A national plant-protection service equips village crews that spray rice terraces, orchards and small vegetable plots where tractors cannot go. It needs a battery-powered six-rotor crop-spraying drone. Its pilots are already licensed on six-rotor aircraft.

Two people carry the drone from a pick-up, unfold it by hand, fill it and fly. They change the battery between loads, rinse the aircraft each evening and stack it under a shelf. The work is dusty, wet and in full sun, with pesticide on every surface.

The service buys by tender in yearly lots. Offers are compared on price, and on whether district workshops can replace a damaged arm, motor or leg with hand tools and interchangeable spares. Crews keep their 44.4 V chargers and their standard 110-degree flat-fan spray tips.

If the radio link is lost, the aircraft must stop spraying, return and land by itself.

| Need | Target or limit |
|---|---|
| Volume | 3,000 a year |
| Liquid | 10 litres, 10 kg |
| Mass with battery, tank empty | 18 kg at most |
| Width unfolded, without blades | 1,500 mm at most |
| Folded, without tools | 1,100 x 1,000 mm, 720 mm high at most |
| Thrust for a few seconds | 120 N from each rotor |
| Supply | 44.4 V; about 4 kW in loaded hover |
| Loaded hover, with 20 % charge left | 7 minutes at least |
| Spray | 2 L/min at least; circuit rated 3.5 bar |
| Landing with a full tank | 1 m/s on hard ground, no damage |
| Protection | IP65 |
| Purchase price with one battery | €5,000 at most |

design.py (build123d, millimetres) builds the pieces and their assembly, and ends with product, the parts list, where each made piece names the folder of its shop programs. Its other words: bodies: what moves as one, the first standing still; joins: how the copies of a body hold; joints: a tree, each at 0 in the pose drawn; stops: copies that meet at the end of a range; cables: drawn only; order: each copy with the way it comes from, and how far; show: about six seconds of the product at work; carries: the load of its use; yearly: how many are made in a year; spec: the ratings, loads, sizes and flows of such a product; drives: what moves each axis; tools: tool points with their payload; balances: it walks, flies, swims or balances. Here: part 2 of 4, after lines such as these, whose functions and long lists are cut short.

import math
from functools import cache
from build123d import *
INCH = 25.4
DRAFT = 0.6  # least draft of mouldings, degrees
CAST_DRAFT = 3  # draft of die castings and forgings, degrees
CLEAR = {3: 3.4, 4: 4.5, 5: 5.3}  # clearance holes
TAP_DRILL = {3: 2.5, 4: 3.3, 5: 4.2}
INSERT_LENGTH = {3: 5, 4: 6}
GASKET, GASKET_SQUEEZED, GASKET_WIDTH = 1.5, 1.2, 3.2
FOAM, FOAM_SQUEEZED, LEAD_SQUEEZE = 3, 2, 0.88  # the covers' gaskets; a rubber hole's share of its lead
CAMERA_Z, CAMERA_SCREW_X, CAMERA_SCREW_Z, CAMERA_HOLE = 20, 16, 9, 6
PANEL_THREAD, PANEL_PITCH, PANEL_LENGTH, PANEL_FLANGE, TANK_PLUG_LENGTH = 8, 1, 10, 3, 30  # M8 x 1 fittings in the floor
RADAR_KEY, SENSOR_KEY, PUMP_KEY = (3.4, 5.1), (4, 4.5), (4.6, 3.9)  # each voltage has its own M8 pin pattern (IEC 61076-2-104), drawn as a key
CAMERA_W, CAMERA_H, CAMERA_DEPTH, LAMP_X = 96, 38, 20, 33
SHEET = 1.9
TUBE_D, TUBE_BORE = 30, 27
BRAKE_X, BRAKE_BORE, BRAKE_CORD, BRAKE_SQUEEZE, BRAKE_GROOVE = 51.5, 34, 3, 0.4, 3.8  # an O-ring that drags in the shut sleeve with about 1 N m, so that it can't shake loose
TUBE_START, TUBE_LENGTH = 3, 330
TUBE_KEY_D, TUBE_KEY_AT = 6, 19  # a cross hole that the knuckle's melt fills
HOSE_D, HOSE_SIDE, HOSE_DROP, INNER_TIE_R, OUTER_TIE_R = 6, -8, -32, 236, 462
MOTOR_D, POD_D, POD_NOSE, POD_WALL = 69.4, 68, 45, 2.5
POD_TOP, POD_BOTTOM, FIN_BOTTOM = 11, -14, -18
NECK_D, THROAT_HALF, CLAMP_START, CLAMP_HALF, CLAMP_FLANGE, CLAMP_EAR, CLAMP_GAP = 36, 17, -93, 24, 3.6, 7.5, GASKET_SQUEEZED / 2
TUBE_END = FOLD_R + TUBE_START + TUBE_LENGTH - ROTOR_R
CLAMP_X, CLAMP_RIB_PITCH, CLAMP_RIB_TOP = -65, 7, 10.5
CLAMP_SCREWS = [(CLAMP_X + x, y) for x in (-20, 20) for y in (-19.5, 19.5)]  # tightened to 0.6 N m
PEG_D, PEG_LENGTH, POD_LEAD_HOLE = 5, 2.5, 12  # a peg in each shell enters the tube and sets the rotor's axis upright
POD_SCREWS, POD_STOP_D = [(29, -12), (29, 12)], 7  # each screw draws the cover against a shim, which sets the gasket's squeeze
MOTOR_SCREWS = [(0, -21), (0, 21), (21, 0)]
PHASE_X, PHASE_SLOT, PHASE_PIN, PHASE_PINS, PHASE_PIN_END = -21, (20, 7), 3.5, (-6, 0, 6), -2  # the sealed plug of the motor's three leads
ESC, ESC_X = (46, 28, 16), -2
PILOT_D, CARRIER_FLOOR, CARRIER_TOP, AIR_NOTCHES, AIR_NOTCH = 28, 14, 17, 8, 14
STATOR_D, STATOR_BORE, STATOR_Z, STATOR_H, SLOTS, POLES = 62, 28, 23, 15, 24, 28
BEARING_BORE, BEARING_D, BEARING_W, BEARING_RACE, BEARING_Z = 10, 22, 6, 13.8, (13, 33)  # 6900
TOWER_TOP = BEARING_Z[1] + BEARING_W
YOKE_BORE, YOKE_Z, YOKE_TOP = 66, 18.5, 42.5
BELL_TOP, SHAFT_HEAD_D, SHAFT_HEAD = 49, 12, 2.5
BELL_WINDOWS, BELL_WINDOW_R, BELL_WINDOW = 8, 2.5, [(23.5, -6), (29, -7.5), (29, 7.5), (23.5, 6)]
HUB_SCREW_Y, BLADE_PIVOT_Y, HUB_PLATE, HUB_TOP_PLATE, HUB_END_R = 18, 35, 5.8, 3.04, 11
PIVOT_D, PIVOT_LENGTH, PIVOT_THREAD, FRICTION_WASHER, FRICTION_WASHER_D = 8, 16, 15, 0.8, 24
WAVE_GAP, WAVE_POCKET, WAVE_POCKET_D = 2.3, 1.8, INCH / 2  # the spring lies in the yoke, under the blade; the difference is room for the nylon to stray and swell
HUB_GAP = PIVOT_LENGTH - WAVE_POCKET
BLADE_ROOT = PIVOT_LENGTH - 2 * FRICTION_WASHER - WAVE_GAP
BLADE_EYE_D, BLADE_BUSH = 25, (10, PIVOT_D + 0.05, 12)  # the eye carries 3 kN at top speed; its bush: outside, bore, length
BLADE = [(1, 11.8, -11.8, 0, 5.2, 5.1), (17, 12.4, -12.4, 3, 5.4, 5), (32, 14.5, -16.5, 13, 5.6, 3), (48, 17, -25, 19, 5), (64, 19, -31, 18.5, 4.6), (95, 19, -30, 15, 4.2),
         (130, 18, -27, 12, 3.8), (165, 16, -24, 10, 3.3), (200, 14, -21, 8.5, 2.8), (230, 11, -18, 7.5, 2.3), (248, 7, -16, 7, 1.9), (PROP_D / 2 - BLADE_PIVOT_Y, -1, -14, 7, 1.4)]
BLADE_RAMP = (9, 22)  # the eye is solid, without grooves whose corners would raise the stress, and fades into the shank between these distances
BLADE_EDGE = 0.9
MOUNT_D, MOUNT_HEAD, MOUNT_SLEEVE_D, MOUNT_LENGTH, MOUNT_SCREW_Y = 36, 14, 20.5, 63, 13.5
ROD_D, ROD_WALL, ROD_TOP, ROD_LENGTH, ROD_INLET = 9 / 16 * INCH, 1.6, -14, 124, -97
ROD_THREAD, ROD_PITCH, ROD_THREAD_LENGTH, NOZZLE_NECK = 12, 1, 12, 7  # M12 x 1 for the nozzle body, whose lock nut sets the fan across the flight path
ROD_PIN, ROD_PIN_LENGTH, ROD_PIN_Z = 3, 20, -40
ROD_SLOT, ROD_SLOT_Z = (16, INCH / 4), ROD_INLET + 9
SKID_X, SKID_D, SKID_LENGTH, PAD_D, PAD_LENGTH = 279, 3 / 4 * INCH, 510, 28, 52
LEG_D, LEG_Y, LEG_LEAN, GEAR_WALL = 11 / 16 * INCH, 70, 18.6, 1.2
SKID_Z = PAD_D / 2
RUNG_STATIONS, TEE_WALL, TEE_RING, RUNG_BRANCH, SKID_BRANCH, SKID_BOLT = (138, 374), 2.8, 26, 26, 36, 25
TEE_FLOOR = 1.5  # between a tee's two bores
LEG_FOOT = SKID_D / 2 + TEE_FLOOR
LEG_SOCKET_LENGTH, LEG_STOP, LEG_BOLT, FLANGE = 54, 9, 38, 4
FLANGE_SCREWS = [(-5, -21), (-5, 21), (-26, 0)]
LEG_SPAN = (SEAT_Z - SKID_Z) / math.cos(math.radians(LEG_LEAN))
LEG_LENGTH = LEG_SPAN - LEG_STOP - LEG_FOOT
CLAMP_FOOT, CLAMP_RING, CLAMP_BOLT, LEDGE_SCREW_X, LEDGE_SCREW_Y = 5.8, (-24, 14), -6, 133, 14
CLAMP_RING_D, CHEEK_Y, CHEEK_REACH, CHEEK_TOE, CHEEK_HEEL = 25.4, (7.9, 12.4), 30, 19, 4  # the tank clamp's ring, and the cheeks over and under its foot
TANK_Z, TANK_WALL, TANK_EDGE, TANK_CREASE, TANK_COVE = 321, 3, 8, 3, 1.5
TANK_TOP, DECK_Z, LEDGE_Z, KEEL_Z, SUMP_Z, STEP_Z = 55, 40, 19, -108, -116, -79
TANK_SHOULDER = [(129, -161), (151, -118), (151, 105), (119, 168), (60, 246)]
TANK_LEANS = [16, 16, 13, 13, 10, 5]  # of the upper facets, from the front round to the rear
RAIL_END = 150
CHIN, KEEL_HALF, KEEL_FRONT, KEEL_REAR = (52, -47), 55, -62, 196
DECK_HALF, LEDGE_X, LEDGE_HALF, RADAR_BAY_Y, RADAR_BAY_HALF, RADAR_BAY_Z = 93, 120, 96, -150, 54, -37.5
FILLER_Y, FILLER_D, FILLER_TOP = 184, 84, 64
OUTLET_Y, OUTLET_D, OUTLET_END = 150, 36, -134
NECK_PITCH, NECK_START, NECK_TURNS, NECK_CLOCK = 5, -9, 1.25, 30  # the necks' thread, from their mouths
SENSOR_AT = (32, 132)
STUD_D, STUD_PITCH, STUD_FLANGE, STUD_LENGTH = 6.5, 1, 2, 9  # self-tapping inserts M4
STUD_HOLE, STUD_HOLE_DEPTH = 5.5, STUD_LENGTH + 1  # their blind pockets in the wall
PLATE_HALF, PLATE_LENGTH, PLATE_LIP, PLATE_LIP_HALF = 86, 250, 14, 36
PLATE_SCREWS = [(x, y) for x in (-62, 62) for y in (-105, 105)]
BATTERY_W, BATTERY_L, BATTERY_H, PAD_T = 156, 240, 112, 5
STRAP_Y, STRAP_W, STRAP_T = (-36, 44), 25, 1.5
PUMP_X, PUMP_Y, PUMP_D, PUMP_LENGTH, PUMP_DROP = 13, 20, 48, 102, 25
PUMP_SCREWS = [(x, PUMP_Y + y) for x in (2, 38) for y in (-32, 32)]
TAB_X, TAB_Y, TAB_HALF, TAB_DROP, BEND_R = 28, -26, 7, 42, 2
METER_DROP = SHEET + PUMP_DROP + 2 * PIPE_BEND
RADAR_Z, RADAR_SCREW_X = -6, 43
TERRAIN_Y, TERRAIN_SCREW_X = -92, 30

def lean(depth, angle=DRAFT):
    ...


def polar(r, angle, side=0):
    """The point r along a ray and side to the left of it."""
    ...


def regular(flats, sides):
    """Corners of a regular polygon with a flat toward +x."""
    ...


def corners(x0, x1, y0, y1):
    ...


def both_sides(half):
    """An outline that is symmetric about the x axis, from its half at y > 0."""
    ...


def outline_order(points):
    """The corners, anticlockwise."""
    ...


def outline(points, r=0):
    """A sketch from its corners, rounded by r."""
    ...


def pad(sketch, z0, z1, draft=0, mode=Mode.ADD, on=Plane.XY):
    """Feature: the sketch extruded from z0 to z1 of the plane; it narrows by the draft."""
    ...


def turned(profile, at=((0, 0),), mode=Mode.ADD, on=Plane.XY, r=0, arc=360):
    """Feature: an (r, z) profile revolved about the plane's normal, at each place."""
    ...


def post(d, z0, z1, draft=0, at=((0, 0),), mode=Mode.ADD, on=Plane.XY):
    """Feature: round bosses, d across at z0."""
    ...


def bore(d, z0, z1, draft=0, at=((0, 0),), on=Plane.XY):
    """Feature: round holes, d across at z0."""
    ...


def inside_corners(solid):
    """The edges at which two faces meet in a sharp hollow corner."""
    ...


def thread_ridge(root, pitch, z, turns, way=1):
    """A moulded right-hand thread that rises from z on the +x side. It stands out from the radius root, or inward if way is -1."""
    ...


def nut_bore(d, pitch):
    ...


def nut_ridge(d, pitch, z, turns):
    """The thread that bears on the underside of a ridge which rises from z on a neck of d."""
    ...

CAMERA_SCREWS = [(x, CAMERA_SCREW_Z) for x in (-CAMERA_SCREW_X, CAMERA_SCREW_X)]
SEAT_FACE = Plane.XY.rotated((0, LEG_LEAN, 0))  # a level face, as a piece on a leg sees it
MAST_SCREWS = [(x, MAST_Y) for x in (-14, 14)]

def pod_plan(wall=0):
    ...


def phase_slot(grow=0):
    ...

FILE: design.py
def pod_half(depth, way):
    """One shell of the motor base, on that side of the tube's axis, with half of the ribbed tube clamp. The shells stand apart, so that their screws squeeze the tube.
    A bulkhead at the tube's end shuts the driver's room off from the clamp."""
    r = NECK_D / 2
    with BuildPart(mode=Mode.PRIVATE) as shell:
        pad(pod_plan(), 0, way * depth, CAST_DRAFT)
        fillet(shell.faces().sort_by(Axis.Z)[-1 if way > 0 else 0].edges(), 2.5)
        turned([(0, CLAMP_START + 1), (r - 2.9, CLAMP_START), (r, CLAMP_START + 0.5), (r, TUBE_END + 1.5), (10, -POD_D / 2 - 0.5), (0, -POD_D / 2 - 0.5)], on=Plane.YZ)
        pad(outline(corners(CLAMP_START + 4, -20, 0.5 - CLAMP_HALF, CLAMP_HALF - 0.5)), 0, way * CLAMP_FLANGE, CAST_DRAFT)
        for x, _ in CLAMP_SCREWS[::2]:
            pad(outline(corners(x - 7, x + 7, -CLAMP_HALF, CLAMP_HALF), 2), 0, way * CLAMP_EAR, CAST_DRAFT)
        for x in (CLAMP_X + k * CLAMP_RIB_PITCH for k in range(-2, 3)):
            pad(outline(corners(x - 1.6, x + 1.6, 1.5 - CLAMP_HALF, CLAMP_HALF - 1.5)), 0, way * CLAMP_RIB_TOP, CAST_DRAFT)
        split(bisect_by=Plane.XY.offset(way * CLAMP_GAP), keep=Keep.TOP if way > 0 else Keep.BOTTOM)
        pad(pod_plan(POD_WALL), 0, way * (depth - POD_WALL), CAST_DRAFT + 0.5, Mode.SUBTRACT)
        turned([(0, CLAMP_START - 1), (TUBE_D / 2, CLAMP_START - 1), (TUBE_D / 2, TUBE_END), (0, TUBE_END + 0.8)], mode=Mode.SUBTRACT, on=Plane.YZ)
        bore(POD_LEAD_HOLE, TUBE_END, -POD_D / 2, on=Plane.YZ)
        post(PEG_D + 2 * lean(1, CAST_DRAFT), way * (TUBE_D / 2 + 1), way * (TUBE_D / 2 - PEG_LENGTH), CAST_DRAFT, [(CLAMP_X, 0)])
    return shell.part


def pod_bosses(d, z):
    """Feature: the bosses of the two screws in the nose, from the shell's floor to the joint, each tied to the wall."""
    joint = math.copysign(CLAMP_GAP, z)
    post(d, z, joint, CAST_DRAFT + 1, POD_SCREWS)
    for x, y in POD_SCREWS:
        tie = [polar(r, math.copysign(54, y), side) for r, side in corners(0, 6, 0.3 - d / 2, d / 2 - 0.3)]
        pad(outline(tie).moved(Pos(x, y)), z, joint, CAST_DRAFT + 1)


@cache
def make_motor_base(machined=True):
    with BuildPart() as base:
        add(pod_half(POD_TOP, 1))
        pod_bosses(8.6, POD_TOP - 2)
        bore(PILOT_D + 0.15, POD_TOP, POD_TOP - POD_WALL, CAST_DRAFT)
        pad(phase_slot(0.3), POD_TOP, POD_TOP - POD_WALL, CAST_DRAFT, Mode.SUBTRACT)
        bore(CLEAR[4] + 0.3, POD_TOP, POD_TOP - POD_WALL, CAST_DRAFT, MOTOR_SCREWS)
        if machined:
            bore(3, 0, CLAMP_EAR, at=CLAMP_SCREWS)
            bore(4, 0, POD_TOP, at=POD_SCREWS)
    return base.part


MOUNT_SCREWS = [(0, -MOUNT_SCREW_Y), (0, MOUNT_SCREW_Y)]
POD_SCREW_SEAT, POD_FLOOR = -6, POD_BOTTOM + POD_WALL
ESC_STUBS = [(ESC_X + sx * x, sy * y) for x, y in ((ESC[0] / 2 + 1.6, 8), (16, ESC[1] / 2 + 1.6)) for sx in (-1, 1) for sy in (-1, 1)]  # they place the driver under the phase plug


@cache
def make_base_cover(machined=True):
    with BuildPart() as cover:
        add(pod_half(-POD_BOTTOM, -1))
        for y in range(-25, 26, 5):  # cooling fins
            reach = math.sqrt((POD_D / 2 - 4.5) ** 2 - y * y)
            pad(outline(corners(-reach, reach + 10 if abs(y) < 6 else min(reach, 22), y - 1.1, y + 1.1)), POD_BOTTOM + 0.5, FIN_BOTTOM + 0.5, 4)
        post(9, POD_BOTTOM + 0.5, FIN_BOTTOM, CAST_DRAFT, MOUNT_SCREWS + [(-MOUNT_SCREW_Y, 0), (MOUNT_SCREW_Y, 0)])
        pod_bosses(12.4, POD_BOTTOM + 2)
        post(3, POD_FLOOR, POD_FLOOR + 2, 10, ESC_STUBS)
        bore(9, FIN_BOTTOM, POD_SCREW_SEAT, CAST_DRAFT + 0.5, POD_SCREWS)
        bore(CLEAR[4] + 0.8, POD_SCREW_SEAT, 0, 4, POD_SCREWS)
        bore(CLEAR[3] + 0.8, -CLAMP_EAR, 0, CAST_DRAFT + 0.5, CLAMP_SCREWS)
        if machined:
            bore(3, FIN_BOTTOM, POD_FLOOR, at=MOUNT_SCREWS)
    return cover.part


def make_base_gasket():
    """It runs all round the driver's room; its two ends press into the lead's grommet on the bulkhead."""
    with BuildPart() as gasket:
        with BuildSketch():
            add(pod_plan(0.2))
            add(pod_plan(0.2 + GASKET_WIDTH), mode=Mode.SUBTRACT)
            with Locations(*POD_SCREWS):
                Circle(5.6)
                Circle(POD_STOP_D / 2 + 0.1, mode=Mode.SUBTRACT)
            add(outline(corners(-POD_D, 0, -POD_LEAD_HOLE / 2, POD_LEAD_HOLE / 2)), mode=Mode.SUBTRACT)
        extrude(amount=GASKET)
    return gasket.part


TOWER_SHOULDER_D, TOWER_BORE, CARRIER_PILOT_Z = 31, 19, 9
BEARING_SEAT, CAST_STOCK, FORGE_STOCK = BEARING_D - 0.01, 0.4, 1


@cache
def make_stator_carrier(machined=True):
    """Cooling air comes in, and water runs out, through the notches in its rim. It is bedded on the motor base in flange sealant."""
    r, seat, stock = POD_D / 2, BEARING_SEAT / 2, CAST_STOCK
    lower, upper = BEARING_Z[0] + BEARING_W, BEARING_Z[1]
    tower, pilot = STATOR_BORE / 2 - 0.02, PILOT_D / 2
    with BuildPart() as carrier:
        outside = [(pilot - 0.2, CARRIER_PILOT_Z), (pilot - 0.1, POD_TOP), (r, POD_TOP), (r - 0.3, CARRIER_TOP), (r - 2.5, CARRIER_TOP), (r - 3, CARRIER_FLOOR), (TOWER_SHOULDER_D / 2 + 1, CARRIER_FLOOR), (TOWER_SHOULDER_D / 2 + 0.3, CARRIER_FLOOR + 1)]
        if machined:
            turned([(seat, CARRIER_PILOT_Z + 0.5), (seat + 0.5, CARRIER_PILOT_Z), *outside, (TOWER_SHOULDER_D / 2, STATOR_Z), (tower, STATOR_Z), (tower, TOWER_TOP - 0.5), (tower - 0.5, TOWER_TOP), (seat + 0.5, TOWER_TOP), (seat, TOWER_TOP - 0.5),
                    (seat, upper), (TOWER_BORE / 2, upper), (TOWER_BORE / 2, lower), (seat, lower)])
        else:
            turned([(seat - stock, CARRIER_PILOT_Z), *outside, (TOWER_SHOULDER_D / 2, STATOR_Z + stock), (tower + 0.75, STATOR_Z + stock), (tower + 0.3, TOWER_TOP), (seat - 0.3, TOWER_TOP), (seat - 0.75, upper + stock),
                    (TOWER_BORE / 2 - 0.3, upper + stock), (TOWER_BORE / 2 - 0.75, (lower + upper) / 2), (TOWER_BORE / 2 - 0.3, lower - stock), (seat - 1, lower - stock)])
        post(9, POD_TOP + 2, CARRIER_TOP + 0.5, CAST_DRAFT, MOTOR_SCREWS)
        pad(phase_slot(0.1), CARRIER_FLOOR, POD_TOP, 2, Mode.SUBTRACT)
        with PolarLocations(0, AIR_NOTCHES):
            pad(outline(corners(r - 6, r + 2, -AIR_NOTCH / 2, AIR_NOTCH / 2)), CARRIER_TOP, CARRIER_FLOOR, 10, Mode.SUBTRACT)
        if machined:
            bore(4, POD_TOP, CARRIER_TOP + 0.5, at=MOTOR_SCREWS)
    return carrier.part


HUB_SCREWS = [(0, -HUB_SCREW_Y), (0, HUB_SCREW_Y)]
BLADE_PIVOTS = [(0, -BLADE_PIVOT_Y), (0, BLADE_PIVOT_Y)]
SPIGOT_Z, SHAFT_D, BELL_HUB = YOKE_TOP - 3, BEARING_BORE, BEARING_RACE / 2
BELL_UNDERSIDE = [(BELL_HUB - 0.3, TOWER_TOP), (BELL_HUB, TOWER_TOP + 1), (BELL_HUB + 1.8, TOWER_TOP + 2), (BELL_HUB + 2.2, BELL_TOP - 4), (BELL_HUB + 3.2, BELL_TOP - 3),
                  (23, BELL_TOP - 3), (26, BELL_TOP - 5.8), (30, BELL_TOP - 6.4), (31, SPIGOT_Z)]
BELL_CROWN = [(MOTOR_D / 2, YOKE_TOP + 1.8), (MOTOR_D / 2 - 1, YOKE_TOP + 2.7), (27.5, BELL_TOP - 3.2), (24.5, BELL_TOP)]


@cache
def make_bell_cap(machined=True):
    """The spokes between its windows are the vanes of a fan that draws air up through the windings."""
    r, spigot, stock = MOTOR_D / 2, YOKE_BORE / 2 - 0.02, FORGE_STOCK
    with BuildPart() as cap:
        if machined:
            turned([(0, TOWER_TOP), *BELL_UNDERSIDE, (spigot - 0.4, SPIGOT_Z), (spigot, SPIGOT_Z + 0.4), (spigot, YOKE_TOP), (r, YOKE_TOP), *BELL_CROWN, (0, BELL_TOP)])
        else:
            turned([(0, TOWER_TOP - stock), (BELL_HUB - 0.6, TOWER_TOP - stock), *BELL_UNDERSIDE[1:], (r + stock - 0.3, SPIGOT_Z), (r + stock, YOKE_TOP),
                    *[(x + stock - 0.2, z + stock) for x, z in BELL_CROWN], (0, BELL_TOP + stock)])
        post(9, BELL_TOP - 2, YOKE_TOP, 5, HUB_SCREWS)
        if machined:
            with PolarLocations(0, BELL_WINDOWS, 180 / BELL_WINDOWS):
                pad(outline(BELL_WINDOW, BELL_WINDOW_R), BELL_TOP, YOKE_TOP - 0.2, mode=Mode.SUBTRACT)
            bore(SHAFT_D - 0.03, TOWER_TOP, BELL_TOP)
            bore(4, YOKE_TOP, BELL_TOP, at=HUB_SCREWS)
    return cap.part


SHAFT_END, SHAFT_TAP_DEPTH = BEARING_Z[0] + 0.2, 9


def make_motor_shaft():
    r, head = SHAFT_D / 2, SHAFT_HEAD_D / 2
    with BuildPart() as shaft:
        turned([(0, SHAFT_END), (r - 0.5, SHAFT_END), (r, SHAFT_END + 0.5), (r, BELL_TOP), (head, BELL_TOP), (head, BELL_TOP + SHAFT_HEAD - 0.5), (head - 0.5, BELL_TOP + SHAFT_HEAD), (0, BELL_TOP + SHAFT_HEAD)])
        bore(TAP_DRILL[4], SHAFT_END, SHAFT_END + SHAFT_TAP_DEPTH + 2.5)
        bore(4, SHAFT_END, SHAFT_END + SHAFT_TAP_DEPTH)
    return shaft.part


SPACER_D, SPACER_BORE, SPACER_LENGTH = INCH / 2, BEARING_BORE + 0.2, BEARING_Z[1] - BEARING_Z[0] - BEARING_W


def make_bearing_spacer():
    """Between the inner rings, so that the shaft's screw clamps through it and not through the balls."""
    return flat_ring(SPACER_D, SPACER_BORE, SPACER_LENGTH)


HUB_WAIST = 13
HUB_PLAN = [(-HUB_END_R, -BLADE_PIVOT_Y - HUB_END_R), (HUB_END_R, -BLADE_PIVOT_Y - HUB_END_R), (HUB_END_R, -HUB_SCREW_Y), (HUB_WAIST, 0), (HUB_END_R, HUB_SCREW_Y),
            (HUB_END_R, BLADE_PIVOT_Y + HUB_END_R), (-HUB_END_R, BLADE_PIVOT_Y + HUB_END_R), (-HUB_END_R, HUB_SCREW_Y), (-HUB_WAIST, 0), (-HUB_END_R, -HUB_SCREW_Y)]
HUB_POST_D, HUB_PILLAR_D, HUB_PILLARS, HUB_POST_DRAFT, HUB_HEIGHT = 8.2, 6, [(-8.4, 0), (8.4, 0)], 1.6, HUB_PLATE + HUB_GAP
HUB_HOLE, HUB_RECESS, PIVOT_SEAT, BLADE_LAND_D = 4.2, (SHAFT_HEAD_D + 0.1, SHAFT_HEAD + 0.1), PIVOT_D - 0.03, BLADE_EYE_D + 0.4


@cache
def make_hub_yoke(machined=True):
    """Forged, so that the grain runs from pivot to pivot, along the blades' pull."""
    stock, deck = 0 if machined else FORGE_STOCK, HUB_PLATE + FORGE_STOCK
    with BuildPart() as yoke:
        pad(outline(HUB_PLAN, HUB_END_R - 2.5), deck, -stock, CAST_DRAFT)
        post(HUB_POST_D, deck, HUB_HEIGHT + stock, HUB_POST_DRAFT, HUB_SCREWS)
        post(HUB_PILLAR_D, deck, HUB_HEIGHT + stock, HUB_POST_DRAFT, HUB_PILLARS)
        fillet(inside_corners(yoke.part), 1)
        if machined:
            bore(HUB_RECESS[0], 0, HUB_RECESS[1])
            bore(BLADE_LAND_D, HUB_PLATE, HUB_HEIGHT, at=BLADE_PIVOTS)
            bore(WAVE_POCKET_D, HUB_PLATE, HUB_PLATE - WAVE_POCKET, at=BLADE_PIVOTS)
            bore(HUB_HOLE, 0, HUB_HEIGHT, at=HUB_SCREWS)
            bore(PIVOT_SEAT, 0, HUB_PLATE, at=BLADE_PIVOTS)
    return yoke.part


HUB_PLATE_R = HUB_END_R - 1.5


def make_hub_plate():
    with BuildPart() as plate:
        pad(outline(HUB_PLAN, HUB_PLATE_R), 0, HUB_TOP_PLATE)
        bore(CLEAR[4], 0, HUB_TOP_PLATE, at=HUB_SCREWS)
        bore(CLEAR[5], 0, HUB_TOP_PLATE, at=BLADE_PIVOTS)
    return plate.part


def blade_section(x, lead, trail, twist, thick, edge=BLADE_EDGE):
    """A cambered aerofoil across the blade, with a narrow land at each edge."""
    chord, sides = lead - trail, []
    for way in (1, -1):
        points = []
        for share in (0, 0.05, 0.15, 0.3, 0.5, 0.75, 1):
            y = lead - share * chord
            fullness = 2.6 * math.sqrt(share) * (1 - share)
            mean = (y - 0.25 * (lead + trail)) * math.tan(math.radians(twist)) + 0.008 * twist * chord * share * (1 - share)
            points.append((x, y, mean + way * (edge + (thick - edge) * fullness) / 2))
        sides.append(points)
    top, bottom = sides
    edges = [Edge.make_spline([Vector(p) for p in side], parameters=[0, 0.12, 0.25, 0.4, 0.57, 0.78, 1]) for side in sides]
    return Face(Wire([edges[0], Edge.make_line(top[-1], bottom[-1]), edges[1], Edge.make_line(bottom[0], top[0])]))


@cache
def make_blade_ccw(reamed=True):
    """It points along x from its pivot, with its leading edge toward +y."""
    start, end = BLADE_RAMP
    with BuildPart() as eye:
        with BuildSketch(mode=Mode.PRIVATE) as plan:
            with Locations((end, 0)):
                SlotCenterToCenter(2 * end, BLADE_EYE_D)
            add(outline(corners(end, 4 * end, -BLADE_EYE_D, BLADE_EYE_D)), mode=Mode.SUBTRACT)
        pad(plan.sketch, 0, BLADE_ROOT / 2, 1)
        split(bisect_by=Plane((start, 0, BLADE_ROOT / 2), z_dir=(BLADE_ROOT / 2 - 0.5, 0, end - start)), keep=Keep.BOTTOM)
    with BuildPart() as blade:
        loft([blade_section(*row) for row in BLADE])
        add([eye.part, eye.part.mirror(Plane.XY)])
        for way in (1, -1):
            bore(BLADE_BUSH[0] - 0.2, way * BLADE_ROOT / 2, 0, DRAFT)
        if reamed:
            bore(BLADE_BUSH[0], -BLADE_ROOT, BLADE_ROOT)
    return blade.part


def make_blade_cw(reamed=True):
    with BuildPart() as blade:
        add(make_blade_ccw(reamed).mirror(Plane.XZ))
    return blade.part


# ---------------------------------------------------------------- drop rods
@cache
def make_rod_mount(drilled=True):
    r, sleeve, rod = MOUNT_D / 2, MOUNT_SLEEVE_D / 2, ROD_D / 2 + 0.05
    with BuildPart() as room:
        post(MOUNT_D - 5, 0, 3 - MOUNT_HEAD, 1)
        post(8.4, -MOUNT_HEAD, 0, 1, MOUNT_SCREWS, Mode.SUBTRACT)
        pad(outline(corners(-r, r, -1.1, 1.1)), -MOUNT_HEAD, 0, 1, Mode.SUBTRACT)
    with BuildPart() as mount:
        turned([(0, 0), (r, 0), (r - 0.3, -MOUNT_HEAD + 0.8), (r - 1.1, -MOUNT_HEAD), (sleeve + 0.3, -MOUNT_HEAD), (sleeve - 0.3, -MOUNT_LENGTH), (rod + 0.5, -MOUNT_LENGTH), (rod, ROD_TOP), (0, ROD_TOP)])
        add(room.part, mode=Mode.SUBTRACT)
        bore(CLEAR[3] + 0.3, 0, -MOUNT_HEAD, DRAFT, MOUNT_SCREWS)
        if drilled:
            bore(ROD_PIN - 0.1, -MOUNT_D, MOUNT_D, at=[(0, ROD_PIN_Z)], on=Plane.YZ)
    return mount.part


def make_drop_rod():
    """It stays dry: a hose goes in through its slot and down inside it to the nozzle."""
    with BuildPart() as rod:
        post(ROD_D, 0, -ROD_LENGTH)
        bore(ROD_D - 2 * ROD_WALL, 0, -ROD_LENGTH)
        with BuildSketch(Plane.YZ):
            with Locations((0, ROD_SLOT_Z - ROD_TOP)):
                SlotOverall(*ROD_SLOT, rotation=90)
        extrude(amount=-ROD_D, mode=Mode.SUBTRACT)
        bore(ROD_PIN + 0.1, -ROD_D, ROD_D, at=[(0, ROD_PIN_Z - ROD_TOP)], on=Plane.YZ)
        bore(ROD_THREAD, -ROD_LENGTH, ROD_THREAD_LENGTH + 2 * ROD_PITCH - ROD_LENGTH)
    return rod.part


# ---------------------------------------------------------------- landing gear; z runs up the leg and x outward
CLAMP_Z = TANK_Z + LEDGE_Z + STUD_FLANGE
CLAMP_STATION = (CLAMP_Z - SKID_Z) / math.cos(math.radians(LEG_LEAN))
CLAMP_REACH = SKID_X - CLAMP_STATION * math.sin(math.radians(LEG_LEAN)) - LEDGE_SCREW_X
LEG_BOLTS = [SKID_BOLT, CLAMP_STATION + CLAMP_BOLT, LEG_SPAN - LEG_BOLT]
RUNG_LENGTH = 2 * (LEG_Y - TEE_FLOOR) - LEG_D
SKID_HOLES = [SKID_LENGTH / 2 + y for y in (-LEG_Y, LEG_Y)]
LEG_FIT = LEG_D + 0.1
LEG_RING_D = LEG_D + 2 * TEE_WALL + 0.6


def gear_tube(d, length):
    with BuildPart() as tube:
        with BuildSketch():
            Circle(d / 2)
            Circle(d / 2 - GEAR_WALL, mode=Mode.SUBTRACT)
        extrude(amount=length)
    return tube.part


def make_leg():
    with BuildPart() as leg:
        add(gear_tube(LEG_D, LEG_LENGTH))
        bore(3.2, -LEG_D, LEG_D, at=[(0, s - LEG_FOOT) for s in LEG_BOLTS], on=Plane.XZ)
        bore(3.2, -LEG_D, LEG_D, at=[(0, s - LEG_FOOT) for s in RUNG_STATIONS], on=Plane.YZ)
    return leg.part


def make_rung():
    return gear_tube(LEG_D, RUNG_LENGTH)


def make_skid():
    with BuildPart() as skid:
        add(gear_tube(SKID_D, SKID_LENGTH))
        bore(3.2, -SKID_D, SKID_D, at=[(0, z) for z in SKID_HOLES], on=Plane.YZ)
    return skid.part


def tee_seat(ring_d):
    """From a tee's middle to the seats of its cross bolt."""
    return ring_d / 2 + TEE_WALL + 0.3


def tee_bore(ring_d, way):
    """Half of the bore of a tee's ring."""
    with BuildPart(mode=Mode.PRIVATE) as half:
        post(ring_d + 0.1 + 2 * lean(TEE_RING / 2), way * TEE_RING / 2, 0, DRAFT, on=Plane.XZ)
    return half.part


def tee(ring_d, branch):
    """A ring along y, cross-bolted to the through tube, and a branch along z."""
    with BuildPart() as part:
        for way in (1, -1):
            post(ring_d + 2 * TEE_WALL + 0.4, 0, way * TEE_RING / 2, 1, on=Plane.XZ)
            post(8, 0, way * tee_seat(ring_d), 2, on=Plane.YZ)
        post(LEG_RING_D - 0.6, 0, branch)
        for way in (1, -1):
            add(tee_bore(ring_d, way), mode=Mode.SUBTRACT)
            bore(3.3, way * tee_seat(ring_d), 0, DRAFT, on=Plane.YZ)
        floor = ring_d / 2 + TEE_FLOOR
        bore(LEG_FIT + 2 * lean(branch - floor), branch, floor, DRAFT)
    return part.part


@cache
def make_rung_tee():
    return tee(LEG_D, RUNG_BRANCH)


@cache
def make_skid_tee(drilled=True):
    with BuildPart() as part:
        add(tee(SKID_D, SKID_BRANCH))
        if drilled:
            bore(3.2, -LEG_D, LEG_D, at=[(0, SKID_BOLT)], on=Plane.XZ)
    return part.part


def make_skid_pad():
    """A rubber shoe; the skid ends at z = 0."""
    r, end = PAD_D / 2, 6
    with BuildPart() as shoe:
        turned([(0, end), (r - 6, end), (r - 2, end - 3), (r, end - 9), (r, -28), (r - 3, end - PAD_LENGTH), (0, end - PAD_LENGTH)], r=1)
        for z in (-8, -15, -22):
            turned([(r - 0.8, z - 0.6), (r + 0.2, z - 1.4), (r + 0.2, z + 1.4), (r - 0.8, z + 0.6)], mode=Mode.SUBTRACT)
        bore(SKID_D - 0.3, 0, end - PAD_LENGTH)
    return shoe.part


def slanted_plate(points, r, z0, z1):
    """A level plate from z0 to z1 whose edges run along the leg, so that it leaves a mould that opens that way."""
    squeeze = math.cos(math.radians(LEG_LEAN))
    with BuildPart(mode=Mode.PRIVATE) as plate:
        pad(outline([(x * squeeze, y) for x, y in points], r), 20, -20, DRAFT)
        split(bisect_by=SEAT_FACE.offset(z0), keep=Keep.TOP)
        split(bisect_by=SEAT_FACE.offset(z1), keep=Keep.BOTTOM)
    return plate.part


@cache
def make_leg_socket(drilled=True):
    with BuildPart() as socket:
        post(LEG_RING_D + 1, 6, -LEG_SOCKET_LENGTH, DRAFT)
        for web in (corners(-17, 0, -1.4, 1.4), corners(-1.4, 1.4, -15.5, 15.5)):
            pad(outline(web), 8, -22, DRAFT)
        split(bisect_by=SEAT_FACE.offset(-1), keep=Keep.BOTTOM)
        add(slanted_plate(both_sides([(15, 9), (1, 28), (-12, 28), (-35, 6)]), 4, -FLANGE, 0))
        bore(LEG_FIT + 2 * lean(LEG_SOCKET_LENGTH - LEG_STOP), -LEG_SOCKET_LENGTH, -LEG_STOP, DRAFT)
        bore(LEG_D - 0.5, 6, 3 - LEG_STOP, 1)
        if drilled:
            bore(CLEAR[4], 1, -FLANGE - 1, at=FLANGE_SCREWS, on=SEAT_FACE)
            bore(3.2, -LEG_D, LEG_D, at=[(0, -LEG_BOLT)], on=Plane.XZ)
    return socket.part


CLAMP_FOOT_SCREWS = [(-CLAMP_REACH, y) for y in (-LEDGE_SCREW_Y, LEDGE_SCREW_Y)]


@cache
def make_tank_clamp(drilled=True):
    """A ring on the leg, with a foot on the tank's ledge; two cheeks carry the foot into the ring's flanks."""
    low, high = CLAMP_RING
    toe, tip = ((-x, lean(x, LEG_LEAN) + 1) for x in (CHEEK_TOE, CHEEK_REACH))
    with BuildPart() as clamp:
        for side in (-1, 1):
            for end in CLAMP_RING:
                pad(outline(corners(-CHEEK_REACH, 0, *(side * y for y in CHEEK_Y))), 0, end, DRAFT)
        pad(outline([(0, low), (-CHEEK_HEEL, low), toe, tip, (-CHEEK_REACH, high), (0, high)]), -LEG_D, LEG_D, mode=Mode.INTERSECT, on=Plane.XZ)
        for end in CLAMP_RING:
            post(CLAMP_RING_D, 0, end, DRAFT)
        add(slanted_plate(both_sides([(-2, 11), (-CLAMP_REACH + 6, LEDGE_SCREW_Y + 7), (-CLAMP_REACH - 6, LEDGE_SCREW_Y + 7)]), 3, 0, CLAMP_FOOT))
        bore(LEG_FIT + 2 * lean(high - low), low, high + 8, DRAFT * (high - low) / (high + 8 - low))
        if drilled:
            bore(CLEAR[4], -1, CLAMP_FOOT + 1, at=CLAMP_FOOT_SCREWS, on=SEAT_FACE)
            bore(3.2, -LEG_D, LEG_D, at=[(0, CLAMP_BOLT)], on=Plane.XZ)
    return clamp.part


# ---------------------------------------------------------------- tank
def facet(*points):
    """The plane through three corners, facing out of the tank."""
    a, b, c = map(Vector, points)
    normal = (b - a).cross(c - a).normalized()
    return Plane(a, z_dir=normal if normal.dot(a - Vector(0, 0, -10)) > 0 else -normal)


def tank_facets():
    rim = [(0, TANK_SHOULDER[0][1]), *TANK_SHOULDER, (0, TANK_SHOULDER[-1][1])]
    front, rear = (KEEL_HALF, KEEL_FRONT, KEEL_Z), (KEEL_HALF, KEEL_REAR, KEEL_Z)
    chin = (CHIN[0], rim[0][1] + lean(CHIN[1], 2), CHIN[1])
    planes = [facet(rim[1], chin, (0, *chin[1:])), facet(rim[1], chin, front), facet(chin, front, (0, *front[1:]))]
    for k, (a, b) in enumerate(zip(rim, rim[1:])):
        inward = Vector(0, 0, 1).cross(Vector(b) - Vector(a)).normalized()
        planes.append(facet(a, b, Vector(a) + inward * lean(TANK_TOP, TANK_LEANS[k]) + Vector(0, 0, TANK_TOP)))
        if k:
            planes.append(facet(a, b, front if k < 3 else rear))
    return planes + [Plane((0, 0, TANK_TOP), z_dir=(0, 0, 1)), Plane((0, 0, KEEL_Z), z_dir=(0, 0, -1))]


FLANK = facet(TANK_SHOULDER[1], TANK_SHOULDER[2], (KEEL_HALF, KEEL_FRONT, KEEL_Z))

FLANK = Plane((TANK_SHOULDER[1][0], 0, 0), x_dir=(0, 1, 0), z_dir=FLANK.z_dir)  # x along the tank, y up the slope
Y_PIECE_AT = (44, -98)
BAY_DRAFT = 3
RADAR_FACE = Plane((0, RADAR_BAY_Y, RADAR_Z), x_dir=(1, 0, 0), z_dir=(0, -1, lean(1, BAY_DRAFT)))
DOWN = Plane((0, 0, 0), x_dir=(1, 0, 0), z_dir=(0, 0, -1))
LEDGE_SCREWS = [(sx * LEDGE_SCREW_X, sy * LEG_Y + y) for sx in (1, -1) for sy in (-1, 1) for y in (-LEDGE_SCREW_Y, LEDGE_SCREW_Y)]
FLANK_SEATS = [FLANK.location * Pos(*Y_PIECE_AT), Rot(0, 0, 180) * FLANK.location * Pos(-Y_PIECE_AT[0], Y_PIECE_AT[1])]
TANK_SEATS = {  # where the inserts sit, each with z out of the wall
    "ledge": [Pos(x, y, LEDGE_Z) for x, y in LEDGE_SCREWS],
    "deck": [Pos(x, y, DECK_Z) for x, y in PLATE_SCREWS],
    "keel": [Pos(x, y, KEEL_Z) * DOWN.location for x, y in PUMP_SCREWS],
    "front": [RADAR_FACE.location * Pos(x, 0) for x in (-RADAR_SCREW_X, RADAR_SCREW_X)],
    "step": [Pos(x, TERRAIN_Y, STEP_Z) * DOWN.location for x in (-TERRAIN_SCREW_X, TERRAIN_SCREW_X)],
    "flank": FLANK_SEATS,
    "sump": [Pos(*SENSOR_AT, SUMP_Z) * DOWN.location],
}
INSERT_SEATS = [seat for seats in TANK_SEATS.values() for seat in seats]


def rounded_block(x0, x1, y0, y1, z_floor, z_open, grow, r=6):
    """A drafted block with rounded edges, grown all round; it widens from its floor to its open end."""
    spread, way = lean(z_open - z_floor, BAY_DRAFT), math.copysign(1, z_open - z_floor)
    with BuildPart(mode=Mode.PRIVATE) as block:
        pad(outline(corners(x0 - spread - grow, x1 + spread + grow, y0 - spread - grow, y1 + spread + grow)), z_open, z_floor - way * grow, BAY_DRAFT)
        fillet(block.edges(), r + grow)
    return block.part


def creases(solid, outside):
    """The sharp edges of a solid: its outside or its inside corners."""
    sides = {}
    for face in solid.faces():
        for edge in face.edges():
            sides.setdefault(edge, []).append(face.normal_at(edge @ 0.5))
    sharp = {edge: normals for edge, normals in sides.items() if len(normals) == 2 and normals[0].get_angle(normals[1]) > 8}
    return [edge for edge, (a, b) in sharp.items() if solid.is_inside(edge @ 0.5 + (a - b).normalized() * 0.3) != outside]


@cache
def tank_body(wall):
    """The tank's outside, or the room that a wall leaves in it."""
    with BuildPart(mode=Mode.PRIVATE) as core:
        Box(400, 600, 400)
        for plane in tank_facets():
            for side in (1, -1):
                flip = lambda v: Vector(side * v.X, v.Y, v.Z)
                if side > 0 or abs(plane.z_dir.X) > 0.01:
                    split(bisect_by=Plane(flip(plane.origin), z_dir=flip(plane.z_dir)).offset(-TANK_EDGE), keep=Keep.BOTTOM)
        offset(amount=TANK_EDGE - wall, kind=Kind.ARC)
    with BuildPart(mode=Mode.PRIVATE) as body:
        add(core.part)
        add(rounded_block(9 - KEEL_HALF, KEEL_HALF - 9, OUTLET_Y - 34, OUTLET_Y + 34, SUMP_Z, KEEL_Z + 34, -wall, 8))
        bays = [(-DECK_HALF, DECK_HALF, -200, 280, DECK_Z, 90), (-200, 200, RAIL_END, 280, DECK_Z, 90), (LEDGE_X, 200, -LEDGE_HALF, LEDGE_HALF, LEDGE_Z, 90), (-200, -LEDGE_X, -LEDGE_HALF, LEDGE_HALF, LEDGE_Z, 90),
                (-RADAR_BAY_HALF, RADAR_BAY_HALF, -200, RADAR_BAY_Y - lean(RADAR_Z - RADAR_BAY_Z, BAY_DRAFT), RADAR_BAY_Z, 90), (-46, 46, -200, KEEL_FRONT + 2, STEP_Z, -150)]
        for bay in bays:
            add(rounded_block(*bay, wall, 4), mode=Mode.SUBTRACT)
        for turn in (1, -1):  # hose groove and two finger pockets in each flank
            for y, top, length, r in ((-4, -24, 118, 12), (-68, -17, 44, 9), (68, -17, 44, 9)):
                start = FLANK.from_local_coords((turn * y, top, r - 8))
                way = FLANK.from_local_coords((turn * y, top - length, r)) - start
                with Locations(Rot(0, 0, 90 - 90 * turn) * Plane(start, z_dir=way).location):
                    turned([(0, -r - wall), (r + wall, -r - wall), (r + wall, length + 25), (0, length + 25)], mode=Mode.SUBTRACT, r=r + wall - 1)
        fillet(creases(body.part.solid(), outside=True), max(TANK_CREASE - wall, 1))
        post(FILLER_D - 2 * wall, DECK_Z - 8, FILLER_TOP + wall, at=[(0, FILLER_Y)])
        post(OUTLET_D - 2 * wall, SUMP_Z + 8, OUTLET_END - wall, at=[(0, OUTLET_Y)])
        fillet(creases(body.part.solid(), outside=False), TANK_COVE + wall)
    return body.part


def neck_threads():
    necks = ((Pos(0, FILLER_Y, FILLER_TOP), FILLER_D), (Pos(0, OUTLET_Y, OUTLET_END) * Rot(180, 0, 0), OUTLET_D))
    return [place * Rot(0, 0, NECK_CLOCK) * thread_ridge(d / 2, NECK_PITCH, NECK_START, NECK_TURNS) for place, d in necks]


@cache
def insert_pocket():
    with BuildPart(mode=Mode.PRIVATE) as pocket:
        post(STUD_HOLE, STUD_FLANGE, -STUD_HOLE_DEPTH)
    return pocket.part


@cache
def make_tank():
    """Its wall runs round a blind pocket for each insert, so that only the necks open it."""
    d = STUD_HOLE + 2 * TANK_WALL
    with BuildPart() as boss:
        post(d, TANK_WALL, -STUD_HOLE_DEPTH - TANK_WALL)
        fillet(boss.faces().sort_by(Axis.Z)[0].edges(), TANK_WALL + 1)
        post(d + 3, 1 - TANK_WALL, -TANK_WALL - 1, 45)
    with BuildPart() as room:
        add(tank_body(TANK_WALL))
        with Locations(*INSERT_SEATS):
            add(boss.part, mode=Mode.SUBTRACT)
    with BuildPart() as tank:
        add(tank_body(0))
        add(neck_threads())
        add(room.part, mode=Mode.SUBTRACT)
        with Locations(*INSERT_SEATS):
            add(insert_pocket(), mode=Mode.SUBTRACT)
    return tank.part


CAP_WALL, CAP_SKIRT, CAP_SEAL, CAP_SEAL_SQUEEZED, STRAINER_RIM = 2.6, 20, 2, 1.7, 1.5
SPONGE_SQUEEZED = 2.1  # the filler's two seals are closed-cell EPDM sponge, which a hand squeezes with about 1 N m
OUTLET_LIFT = CAP_SEAL_SQUEEZED  # from the neck's mouth to the cap's inner face: the seal bears on the mouth
FILLER_LIFT = STRAINER_RIM + 2 * SPONGE_SQUEEZED  # the strainer's rim lies between two seals
FILLER_CAP_Z = FILLER_TOP + FILLER_LIFT


def screw_cap(d, skirt, ribs, lift):
    """A ribbed cap whose inner face is at z = 0 and whose thread hangs below."""
    r = nut_bore(d, NECK_PITCH) / 2
    with BuildPart(mode=Mode.PRIVATE) as cap:
        turned([(0, CAP_WALL), (r + CAP_WALL - 1.2, CAP_WALL), (r + CAP_WALL, CAP_WALL - 1.2), (r + CAP_WALL + 0.4, -skirt), (r + 0.6, -skirt), (r, 0.6 - skirt), (r, 0), (0, 0)])
        with PolarLocations(r + CAP_WALL + 0.2, ribs):
            post(3.4, -skirt, 0, 1.5)
        add(Rot(0, 0, NECK_CLOCK) * nut_ridge(d, NECK_PITCH, NECK_START - lift, NECK_TURNS))
    return cap.part


def make_filler_cap():
    with BuildPart() as cap:
        add(screw_cap(FILLER_D, CAP_SKIRT, 18, FILLER_LIFT))
        post(22, CAP_WALL - 1, CAP_WALL + 3, 10)
        with PolarLocations(0, 3):
            pad(outline(corners(9, FILLER_D / 2 - 4, -1, 1)), CAP_WALL - 1, CAP_WALL + 1.5, 5)
        bore(17, 0, 3, 10)
        bore(1.5, 3, CAP_WALL + 3)  # the vent
    return cap.part


OUTLET_BORE, OUTLET_PITCH, OUTLET_BOSS, OUTLET_SKIRT = 12, 1.5, 12.5, 16  # M12 x 1.5 for the elbow
STRAINER_D, FILTER_D = (d - 2 * TANK_WALL - 1 for d in (FILLER_D, OUTLET_D))
FILLER_SEAL, OUTLET_SEAL = (nut_bore(FILLER_D, NECK_PITCH) + 0.2, STRAINER_D - 0.3), (nut_bore(OUTLET_D, NECK_PITCH) + 0.2, FILTER_D - 5)
STRAINER_RIM_D = FILLER_D - 1.5  # the cap's thread passes over it and its seal
STRAINER_SEAL = (STRAINER_RIM_D, STRAINER_D - 0.3)


def make_outlet_cap(machined=True):
    with BuildPart() as cap:
        add(screw_cap(OUTLET_D, OUTLET_SKIRT, 12, OUTLET_LIFT))
        post(OUTLET_BORE + 7, CAP_WALL - 1, OUTLET_BOSS, 2)
        bore(OUTLET_BORE if machined else OUTLET_BORE - 2, 0, OUTLET_BOSS, 0 if machined else 1)
    return cap.part


def flat_ring(outer, inner, thickness):
    with BuildPart() as ring:
        with BuildSketch():
            Circle(outer / 2)
            Circle(inner / 2, mode=Mode.SUBTRACT)
        extrude(amount=thickness)
    return ring.part


def make_filler_seal():
    return flat_ring(*FILLER_SEAL, FOAM)


def make_strainer_seal():
    return flat_ring(*STRAINER_SEAL, FOAM)


def make_outlet_seal():
    return flat_ring(*OUTLET_SEAL, CAP_SEAL)


PLATE_END, LIP_Y = PLATE_LENGTH / 2 - 9, BATTERY_L / 2 + 1
STRAP_SLOTS = [(side * (BATTERY_W / 2 + 1.4), y) for side in (-1, 1) for y in STRAP_Y]
STRAP_SLOT, COOLING_SLOT, COOLING_ANGLE = (STRAP_W + 5, 3.4), (44, 10), 30
COOLING_SLOTS = [(side * 27, 18 * k) for side in (-1, 1) for k in range(-5, 6)]


def bent_flange(half, y, z, way, height):
    """Feature: a flange, 2 x half wide, whose inner face stands at y. It turns up (way = 1) or down from the sheet whose inner face is at z."""
    out = math.copysign(1, y)
    with BuildSketch(mode=Mode.PRIVATE) as section:
        with Locations((y - out * BEND_R, z + way * BEND_R)):
            Circle(BEND_R + SHEET)
            Circle(BEND_R, mode=Mode.SUBTRACT)
        Polygon(*outline_order(corners(y - out * BEND_R, y + out * 9, z + way * BEND_R, z - way * 9)), align=None, mode=Mode.INTERSECT)
        Polygon(*outline_order(corners(y, y + out * SHEET, z + way * BEND_R, z + way * height)), align=None)
    return pad(section.sketch, -half, half, on=Plane.YZ)


def battery_plate_floor():
    with BuildSketch(mode=Mode.PRIVATE) as floor:
        RectangleRounded(2 * PLATE_HALF, 2 * PLATE_END, 8)
        Rectangle(2 * PLATE_LIP_HALF, 2 * (LIP_Y - BEND_R))
        with Locations(*PLATE_SCREWS):
            Circle(CLEAR[4] / 2, mode=Mode.SUBTRACT)
        with Locations(*STRAP_SLOTS):
            SlotOverall(*STRAP_SLOT, rotation=90, mode=Mode.SUBTRACT)
        with Locations(*[Pos(x, y) * Rot(0, 0, math.copysign(COOLING_ANGLE, x)) for x, y in COOLING_SLOTS]):
            SlotOverall(*COOLING_SLOT, mode=Mode.SUBTRACT)
    return floor.sketch


def make_battery_plate():
    with BuildPart() as plate:
        extrude(battery_plate_floor(), amount=SHEET)
        for side in (-1, 1):
            bent_flange(PLATE_LIP_HALF, side * LIP_Y, SHEET, 1, PLATE_LIP - SHEET)
    return plate.part


BATTERY_PAD, BATTERY_PAD_X = (16, 140), 62


def make_battery_pad():
    with BuildPart() as strip:
        with BuildSketch():
            RectangleRounded(*BATTERY_PAD, 4)
        extrude(amount=PAD_T)
    return strip.part


BRACKET_PLAN = corners(-22 - TAB_X, 46 - TAB_X, PUMP_Y - 41, PUMP_Y + 41)
BRACKET_HOLES = [(x - TAB_X, y) for x, y in PUMP_SCREWS]
METER_EARS = (15, 25)
METER_SCREWS = [(0, ear - METER_DROP) for ear in METER_EARS]


def make_pump_bracket():
    """It lies under the keel, with its top at z = 0; the tab carries the flowmeter."""
    with BuildPart() as bracket:
        pad(outline(BRACKET_PLAN, 3), 0, -SHEET)
        pad(outline(corners(-TAB_HALF, TAB_HALF, TAB_Y + BEND_R, 0)), 0, -SHEET)
        bent_flange(TAB_HALF, TAB_Y, -SHEET, -1, TAB_DROP - SHEET)
        bore(CLEAR[4], 0, -SHEET, at=BRACKET_HOLES)
        bore(CLEAR[3], -TAB_Y - 1, -TAB_Y + SHEET + 1, at=METER_SCREWS, on=Plane.XZ)
    return bracket.part


# ---------------------------------------------------------------- bought parts
GRIP, PIPE_GRIP = 0.09, 0.02  # plugs' contact springs and push-in collets, drawn as an interference; a collet bites less deep into steel


@cache
def cap_screw(d, length):
    """ISO 4762."""
    head, key = {3: (5.5, 2.5), 4: (7, 3)}[d]
    with BuildPart() as screw:
        turned([(0, d), (head * 0.45, d), (head / 2, d * 0.9), (head / 2, 0), (d / 2, 0), (d / 2, 0.12 * d - length), (0.38 * d, -length), (0, -length)])
        pad(outline(regular(key, 6)), d, 0.45 * d, mode=Mode.SUBTRACT)
    return screw.part


@cache
def button_screw(d, length):
    """ISO 7380."""
    head, key, h = 1.9 * d, {3: 2, 4: 2.5, 5: 3}[d], 0.55 * d
    with BuildPart() as screw:
        turned([(0, h), (head * 0.22, h), (head * 0.45, 0.4 * h), (head / 2, 0.15 * h), (head / 2, 0), (d / 2, 0), (d / 2, 0.12 * d - length), (0.38 * d, -length), (0, -length)])
        pad(outline(regular(key, 6)), h, 0.35 * h, mode=Mode.SUBTRACT)
    return screw.part


def make_board_screw():
    with BuildPart() as screw:
        turned([(0, 2.4), (1.8, 2.4), (2.75, 1.4), (2.75, 0), (1.45, 0), (1.45, -7.2), (0.3, -9.5), (0, -9.5)])
        for arm in (corners(-1.5, 1.5, -0.35, 0.35), corners(-0.35, 0.35, -1.5, 1.5)):
            pad(outline(arm), 2.4, 1.1, mode=Mode.SUBTRACT)
    return screw.part


@cache
def lock_nut(d):
    """ISO 10511."""
    flats, body, height = {3: (5.5, 2.4, 4), 4: (7, 3.2, 5), 5: (8, 4.7, 6.2)}[d]
    with BuildPart() as nut:
        pad(outline([(y, x) for x, y in regular(flats, 6)]), 0, body)
        post(flats * 0.94, body, height, 15)
        bore(d, 0, height)
    return nut.part


@cache
def thin_nut(d):
    """ISO 4035."""
    flats, height = {8: (13, 4), 12: (18, 6)}[d]
    with BuildPart() as nut:
        pad(outline([(y, x) for x, y in regular(flats, 6)]), 0, height)
        bore(d, 0, height)
    return nut.part


@cache
def heat_insert(d):
    with BuildPart() as part:
        post(d + 1, 0, -INSERT_LENGTH[d])
        bore(d, 0, -INSERT_LENGTH[d])
    return part.part


def make_tank_insert():  # without its cutting flutes
    """It cuts its own thread in a pocket of the tank, until its flange seats; z = 0 is the wall's outside."""
    r = STUD_D / 2
    with BuildPart() as insert:
        turned([(0, STUD_FLANGE), (5, STUD_FLANGE), (5.5, STUD_FLANGE - 0.5), (5.5, 0), (r, 0), (r, STUD_PITCH - STUD_LENGTH), (STUD_HOLE / 2 - 0.1, -STUD_LENGTH), (0, -STUD_LENGTH)])
        bore(4, STUD_FLANGE, -STUD_LENGTH)
    return insert.part


def make_blade_sleeve():
    """It is pressed up through the yoke, which takes the blade's pull from its shank; the blade's screw has 13 mm of thread in it."""
    with BuildPart() as sleeve:
        turned([(0, -2), (5.2, -2), (6, -1.2), (6, 0), (PIVOT_D / 2, 0), (PIVOT_D / 2, HUB_HEIGHT - 0.3), (PIVOT_D / 2 - 0.2, HUB_HEIGHT), (0, HUB_HEIGHT)])
        bore(5, HUB_HEIGHT, HUB_HEIGHT - PIVOT_THREAD)
    return sleeve.part


def make_brake_ring():
    with BuildPart() as ring:
        Torus((BRAKE_BORE + BRAKE_CORD) / 2, BRAKE_CORD / 2)
    return ring.part


def make_carbon_tube():
    with BuildPart() as tube:
        add(flat_ring(TUBE_D, TUBE_BORE, TUBE_LENGTH))
        bore(TUBE_KEY_D, -TUBE_D, TUBE_D, at=[(0, TUBE_KEY_AT)], on=Plane.YZ)
        bore(PEG_D + 0.1, -TUBE_D, TUBE_D, at=[(0, TUBE_LENGTH + CLAMP_X - TUBE_END)], on=Plane.XZ)
    return tube.part


def make_stator():
    r = STATOR_D / 2
    with BuildPart() as tooth:
        pad(outline([(18, -1.2), (r - 1.4, -1.2), (r - 1.3, -3.1), (r - 0.2, -3.1), (r, 0), (r - 0.2, 3.1), (r - 1.3, 3.1), (r - 1.4, 1.2), (18, 1.2)]), 0, STATOR_H)
        pad(outline(corners(-2.55, 2.55, -3, STATOR_H + 3), 2), 20.5, r - 1.8, on=Plane.YZ)  # its coil
    with BuildPart() as stator:
        post(39, 0, STATOR_H)
        with PolarLocations(0, SLOTS):
            add(tooth.part)
        bore(STATOR_BORE, 0, STATOR_H)
    return stator.part


def make_magnet_ring():
    with BuildPart() as ring:
        add(flat_ring(MOTOR_D, YOKE_BORE, YOKE_TOP - YOKE_Z))
        with PolarLocations(0, POLES):
            pad(outline(corners(STATOR_D / 2 + 0.4, YOKE_BORE / 2 + 0.2, -2.8, 2.8)), STATOR_Z - YOKE_Z, STATOR_Z - YOKE_Z + STATOR_H)
    return ring.part


def make_phase_plug():
    """It ends the stator's leads and is bedded in the carrier in neutral silicone; the driver's sockets meet its pins as the cover goes on."""
    with BuildPart() as plug:
        pad(phase_slot(0.8), CARRIER_FLOOR, CARRIER_FLOOR + 1.2)
        pad(phase_slot(-0.25), POD_FLOOR + ESC[2] + 1, CARRIER_FLOOR)
        turned([(0, PHASE_PIN_END), (PHASE_PIN / 2 - 0.8, PHASE_PIN_END), (PHASE_PIN / 2, PHASE_PIN_END + 1), (PHASE_PIN / 2, POD_TOP), (0, POD_TOP)], [(PHASE_X, y) for y in PHASE_PINS])
    return plug.part


def make_speed_controller():
    with BuildPart() as driver:
        add(module(*ESC, 3))
        bore(PHASE_PIN, ESC[2], PHASE_PIN_END - POD_FLOOR - 1, at=[(PHASE_X - ESC_X, y) for y in PHASE_PINS])
    return driver.part


def grommet(hole, length, lead, at=(0, 0)):
    """A rubber plug that is squeezed in its hole and round its lead; its flange lies under z = 0."""
    r = hole / 2 + min(0.05 * (hole - lead), 0.6)
    with BuildPart() as plug:
        turned([(0, -1.2), (r + 1.2, -1.2), (r + 1.2, 0), (r, 0), (r, length - 0.7), (r - 0.5, length), (0, length)])
        bore(lead * LEAD_SQUEEZE, -1.2, length, at=[at])
    return plug.part


def hose_tie(arm):  # without its ratchet head
    """A cable tie in a figure of eight round an arm's section and the hose under it."""
    band, eye = 1.2, (HOSE_SIDE, HOSE_DROP)
    with BuildPart() as tie:
        with BuildSketch(Plane.YZ):
            add(arm)
            offset(amount=band)
            add(outline([(HOSE_SIDE - band, HOSE_DROP), (HOSE_SIDE + band, HOSE_DROP), (band, 0), (-band, 0)]))
            with Locations(eye):
                Circle(HOSE_D / 2 + band)
                Circle(HOSE_D / 2, mode=Mode.SUBTRACT)
            add(arm, mode=Mode.SUBTRACT)
        extrude(amount=2.4, both=True)
    return tie.part


def make_bearing_outer():
    r, race = BEARING_D / 2, BEARING_RACE / 2 + 0.03
    with BuildPart() as ring:
        turned([(race, 0.3), (r - 1.8, 0.3), (r - 1.8, 0), (r, 0), (r, BEARING_W), (r - 1.8, BEARING_W), (r - 1.8, BEARING_W - 0.3), (race, BEARING_W - 0.3)])
    return ring.part


def module(w, l, h, r, sockets=()):
    """A cased electronic unit that stands on z = 0, with its sockets as (x, y, width, length)."""
    with BuildPart() as case:
        with BuildSketch():
            RectangleRounded(w, l, r)
        extrude(amount=h)
        chamfer(case.faces().sort_by(Axis.Z)[-1].edges(), 1)
        for x, y, a, b in sockets:
            pad(outline(corners(x - a / 2, x + a / 2, y - b / 2, y + b / 2)), h, h - 3, mode=Mode.SUBTRACT)
    return case.part


CONTROLLER, POWER_MODULE, RECEIVER, HUB = (46, 68, 17), (34, 42, 14), (26, 46, 12), (40, 22, 10)
POWER_MODULE_X, RECEIVER_X, HUB_Y, MAST_H, MAST_FOOT, AERIAL_D = 48, -46, -76, 36, 7, 54
HUB_PORTS, POWER_PORTS, POWER_PORT_Y = (-12, -4, 4, 12), (-9, 0, 9), 14
RADIO_PORTS = {"controller": (5, 17, 8, 5), "supply": (5, 6, 8, 5), "camera": (5, -17, 8, 5), "front aerial": (-8, -17, 3, 3), "rear aerial": (-8, 17, 3, 3)}
STRIP_AERIAL, FRONT_AERIAL_AT, REAR_AERIAL_Z = (34, 12, 1), (-22, -138), 18


def make_flight_controller():
    return module(*CONTROLLER, 3, [(x, y, 3, 8) for x in (-15, -9, -3, 3, 9, 15) for y in (-27, 27)])


def make_satellite_unit():
    with BuildPart() as unit:
        pad(outline(corners(-19, 19, -8, 8), 5), 0, MAST_FOOT)
        turned([(0, MAST_FOOT), (6, MAST_FOOT), (5, MAST_H - 4), (10, MAST_H), (0, MAST_H)])
        turned([(0, MAST_H), (AERIAL_D / 2 - 2, MAST_H), (AERIAL_D / 2, MAST_H + 6), (AERIAL_D / 2 - 7, MAST_H + 14), (0, MAST_H + 15)], r=2)
        bore(3, 0, MAST_FOOT, at=[(x, 0) for x, y in MAST_SCREWS])
    return unit.part


def make_aerial():
    with BuildPart() as strip:
        with BuildSketch():
            RectangleRounded(*STRIP_AERIAL[:2], 1)
        extrude(amount=STRIP_AERIAL[2])
    return strip.part


def panel_fitting():
    """Feature: a threaded stem that goes up through the frame's floor, and the hexagon that seals under it."""
    post(PANEL_THREAD, 0, PANEL_LENGTH)
    pad(outline(regular(12, 6)), 0, -PANEL_FLANGE)


def make_panel_socket(key=SENSOR_KEY):
    with BuildPart() as socket:
        panel_fitting()
        pad(keyed(*key), -PANEL_FLANGE, PANEL_FLANGE, mode=Mode.SUBTRACT)
    return socket.part


def make_tank_plug(key=SENSOR_KEY):
    with BuildPart() as plug:
        pad(keyed(*(size + GRIP for size in key)), -PANEL_FLANGE, PANEL_FLANGE)
        turned([(0, -PANEL_FLANGE), (5, -PANEL_FLANGE), (5, -18), (2.5, -TANK_PLUG_LENGTH), (0, -TANK_PLUG_LENGTH)])
    return plug.part


def make_breather():  # without its membrane
    """It keeps the barometer at the pressure of the air outside."""
    with BuildPart() as vent:
        panel_fitting()
        post(11, -PANEL_FLANGE, -PANEL_FLANGE - 4)
        bore(4, PANEL_LENGTH, -PANEL_FLANGE - 3)
        bore(2, -6, 6, at=[(0, -PANEL_FLANGE - 1.5)], on=Plane.YZ)
    return vent.part


def keyed(w, l):
    """The keyed outline of a power plug: one end is chamfered."""
    return outline([(-w / 2, -l / 2), (w / 2, -l / 2), (w / 2, l / 2 - w / 3), (w / 6, l / 2), (-w / 6, l / 2), (-w / 2, l / 2 - w / 3)])


XT60, XT30 = (8.2, 15.6, 9), (5.2, 10.2, 7)


def power_socket(w, l, h):
    with BuildPart() as socket:
        pad(keyed(w, l), 0, h)
        pad(keyed(w - 1.6, l - 1.6), h, 2, mode=Mode.SUBTRACT)
    return socket.part


def power_plug(w, l, h):
    with BuildPart() as plug:
        pad(keyed(w - 1.6 + GRIP, l - 1.6 + GRIP), 2, h)
        pad(keyed(w, l), h, 2 * h + 3)
    return plug.part


def make_camera():
    """A lens between two lamps; z points forward."""
    with BuildPart() as camera:
        with BuildSketch():
            RectangleRounded(CAMERA_W, CAMERA_H, 16)
        extrude(amount=CAMERA_DEPTH)
        fillet(camera.faces().sort_by(Axis.Z)[-1].edges(), 3)
        fillet(camera.faces().sort_by(Axis.Z)[0].edges(), 1)
        lamps = [(-LAMP_X, 0), (LAMP_X, 0)]
        post(24, CAMERA_DEPTH - 1, CAMERA_DEPTH + 1.5, 20, lamps)
        bore(17, CAMERA_DEPTH + 1.5, CAMERA_DEPTH - 1, at=lamps)
        post(13, CAMERA_DEPTH - 1, CAMERA_DEPTH + 5, 5, [(0, 3)])
        bore(8, CAMERA_DEPTH + 5, CAMERA_DEPTH + 3, 30, [(0, 3)])
        holes = [(x, z - CAMERA_Z) for x, z in CAMERA_SCREWS]
        bore(CLEAR[3], 0, CAMERA_DEPTH, at=holes)
        bore(6, CAMERA_DEPTH - 4, CAMERA_DEPTH, at=holes)
    return camera.part


def make_lamp_lens():
    with BuildPart() as lens:
        turned([(0, 0), (8.5, 0), (8.5, 2.2), (5, 3.2), (0, 3.5)])
    return lens.part


RADAR_EAR = 3


def make_obstacle_radar():
    with BuildPart() as radar:
        pad(outline(corners(-37, 37, -30, 31), 6), 0, 17, 4)
        chamfer(radar.faces().sort_by(Axis.Z)[-1].edges(), 1.5)
        pad(outline(corners(-RADAR_SCREW_X - 5, RADAR_SCREW_X + 5, -7, 7), 4), 0, RADAR_EAR)
        post(11, -29, -43, 4, [(0, 7)], on=Plane.XZ)  # its cable gland
        bore(CLEAR[4], 0, RADAR_EAR, at=[(-RADAR_SCREW_X, 0), (RADAR_SCREW_X, 0)])
    return radar.part


def make_terrain_radar():
    with BuildPart() as radar:
        pad(outline(corners(-42, 42, -27, 29), 6), 0, 16, 4)
        chamfer(radar.faces().sort_by(Axis.Z)[-1].edges(), 2)
        holes = [(-TERRAIN_SCREW_X, 0), (TERRAIN_SCREW_X, 0)]
        bore(CLEAR[4], 0, RADAR_EAR, at=holes)
        bore(8.5, RADAR_EAR, 16, at=holes)
    return radar.part
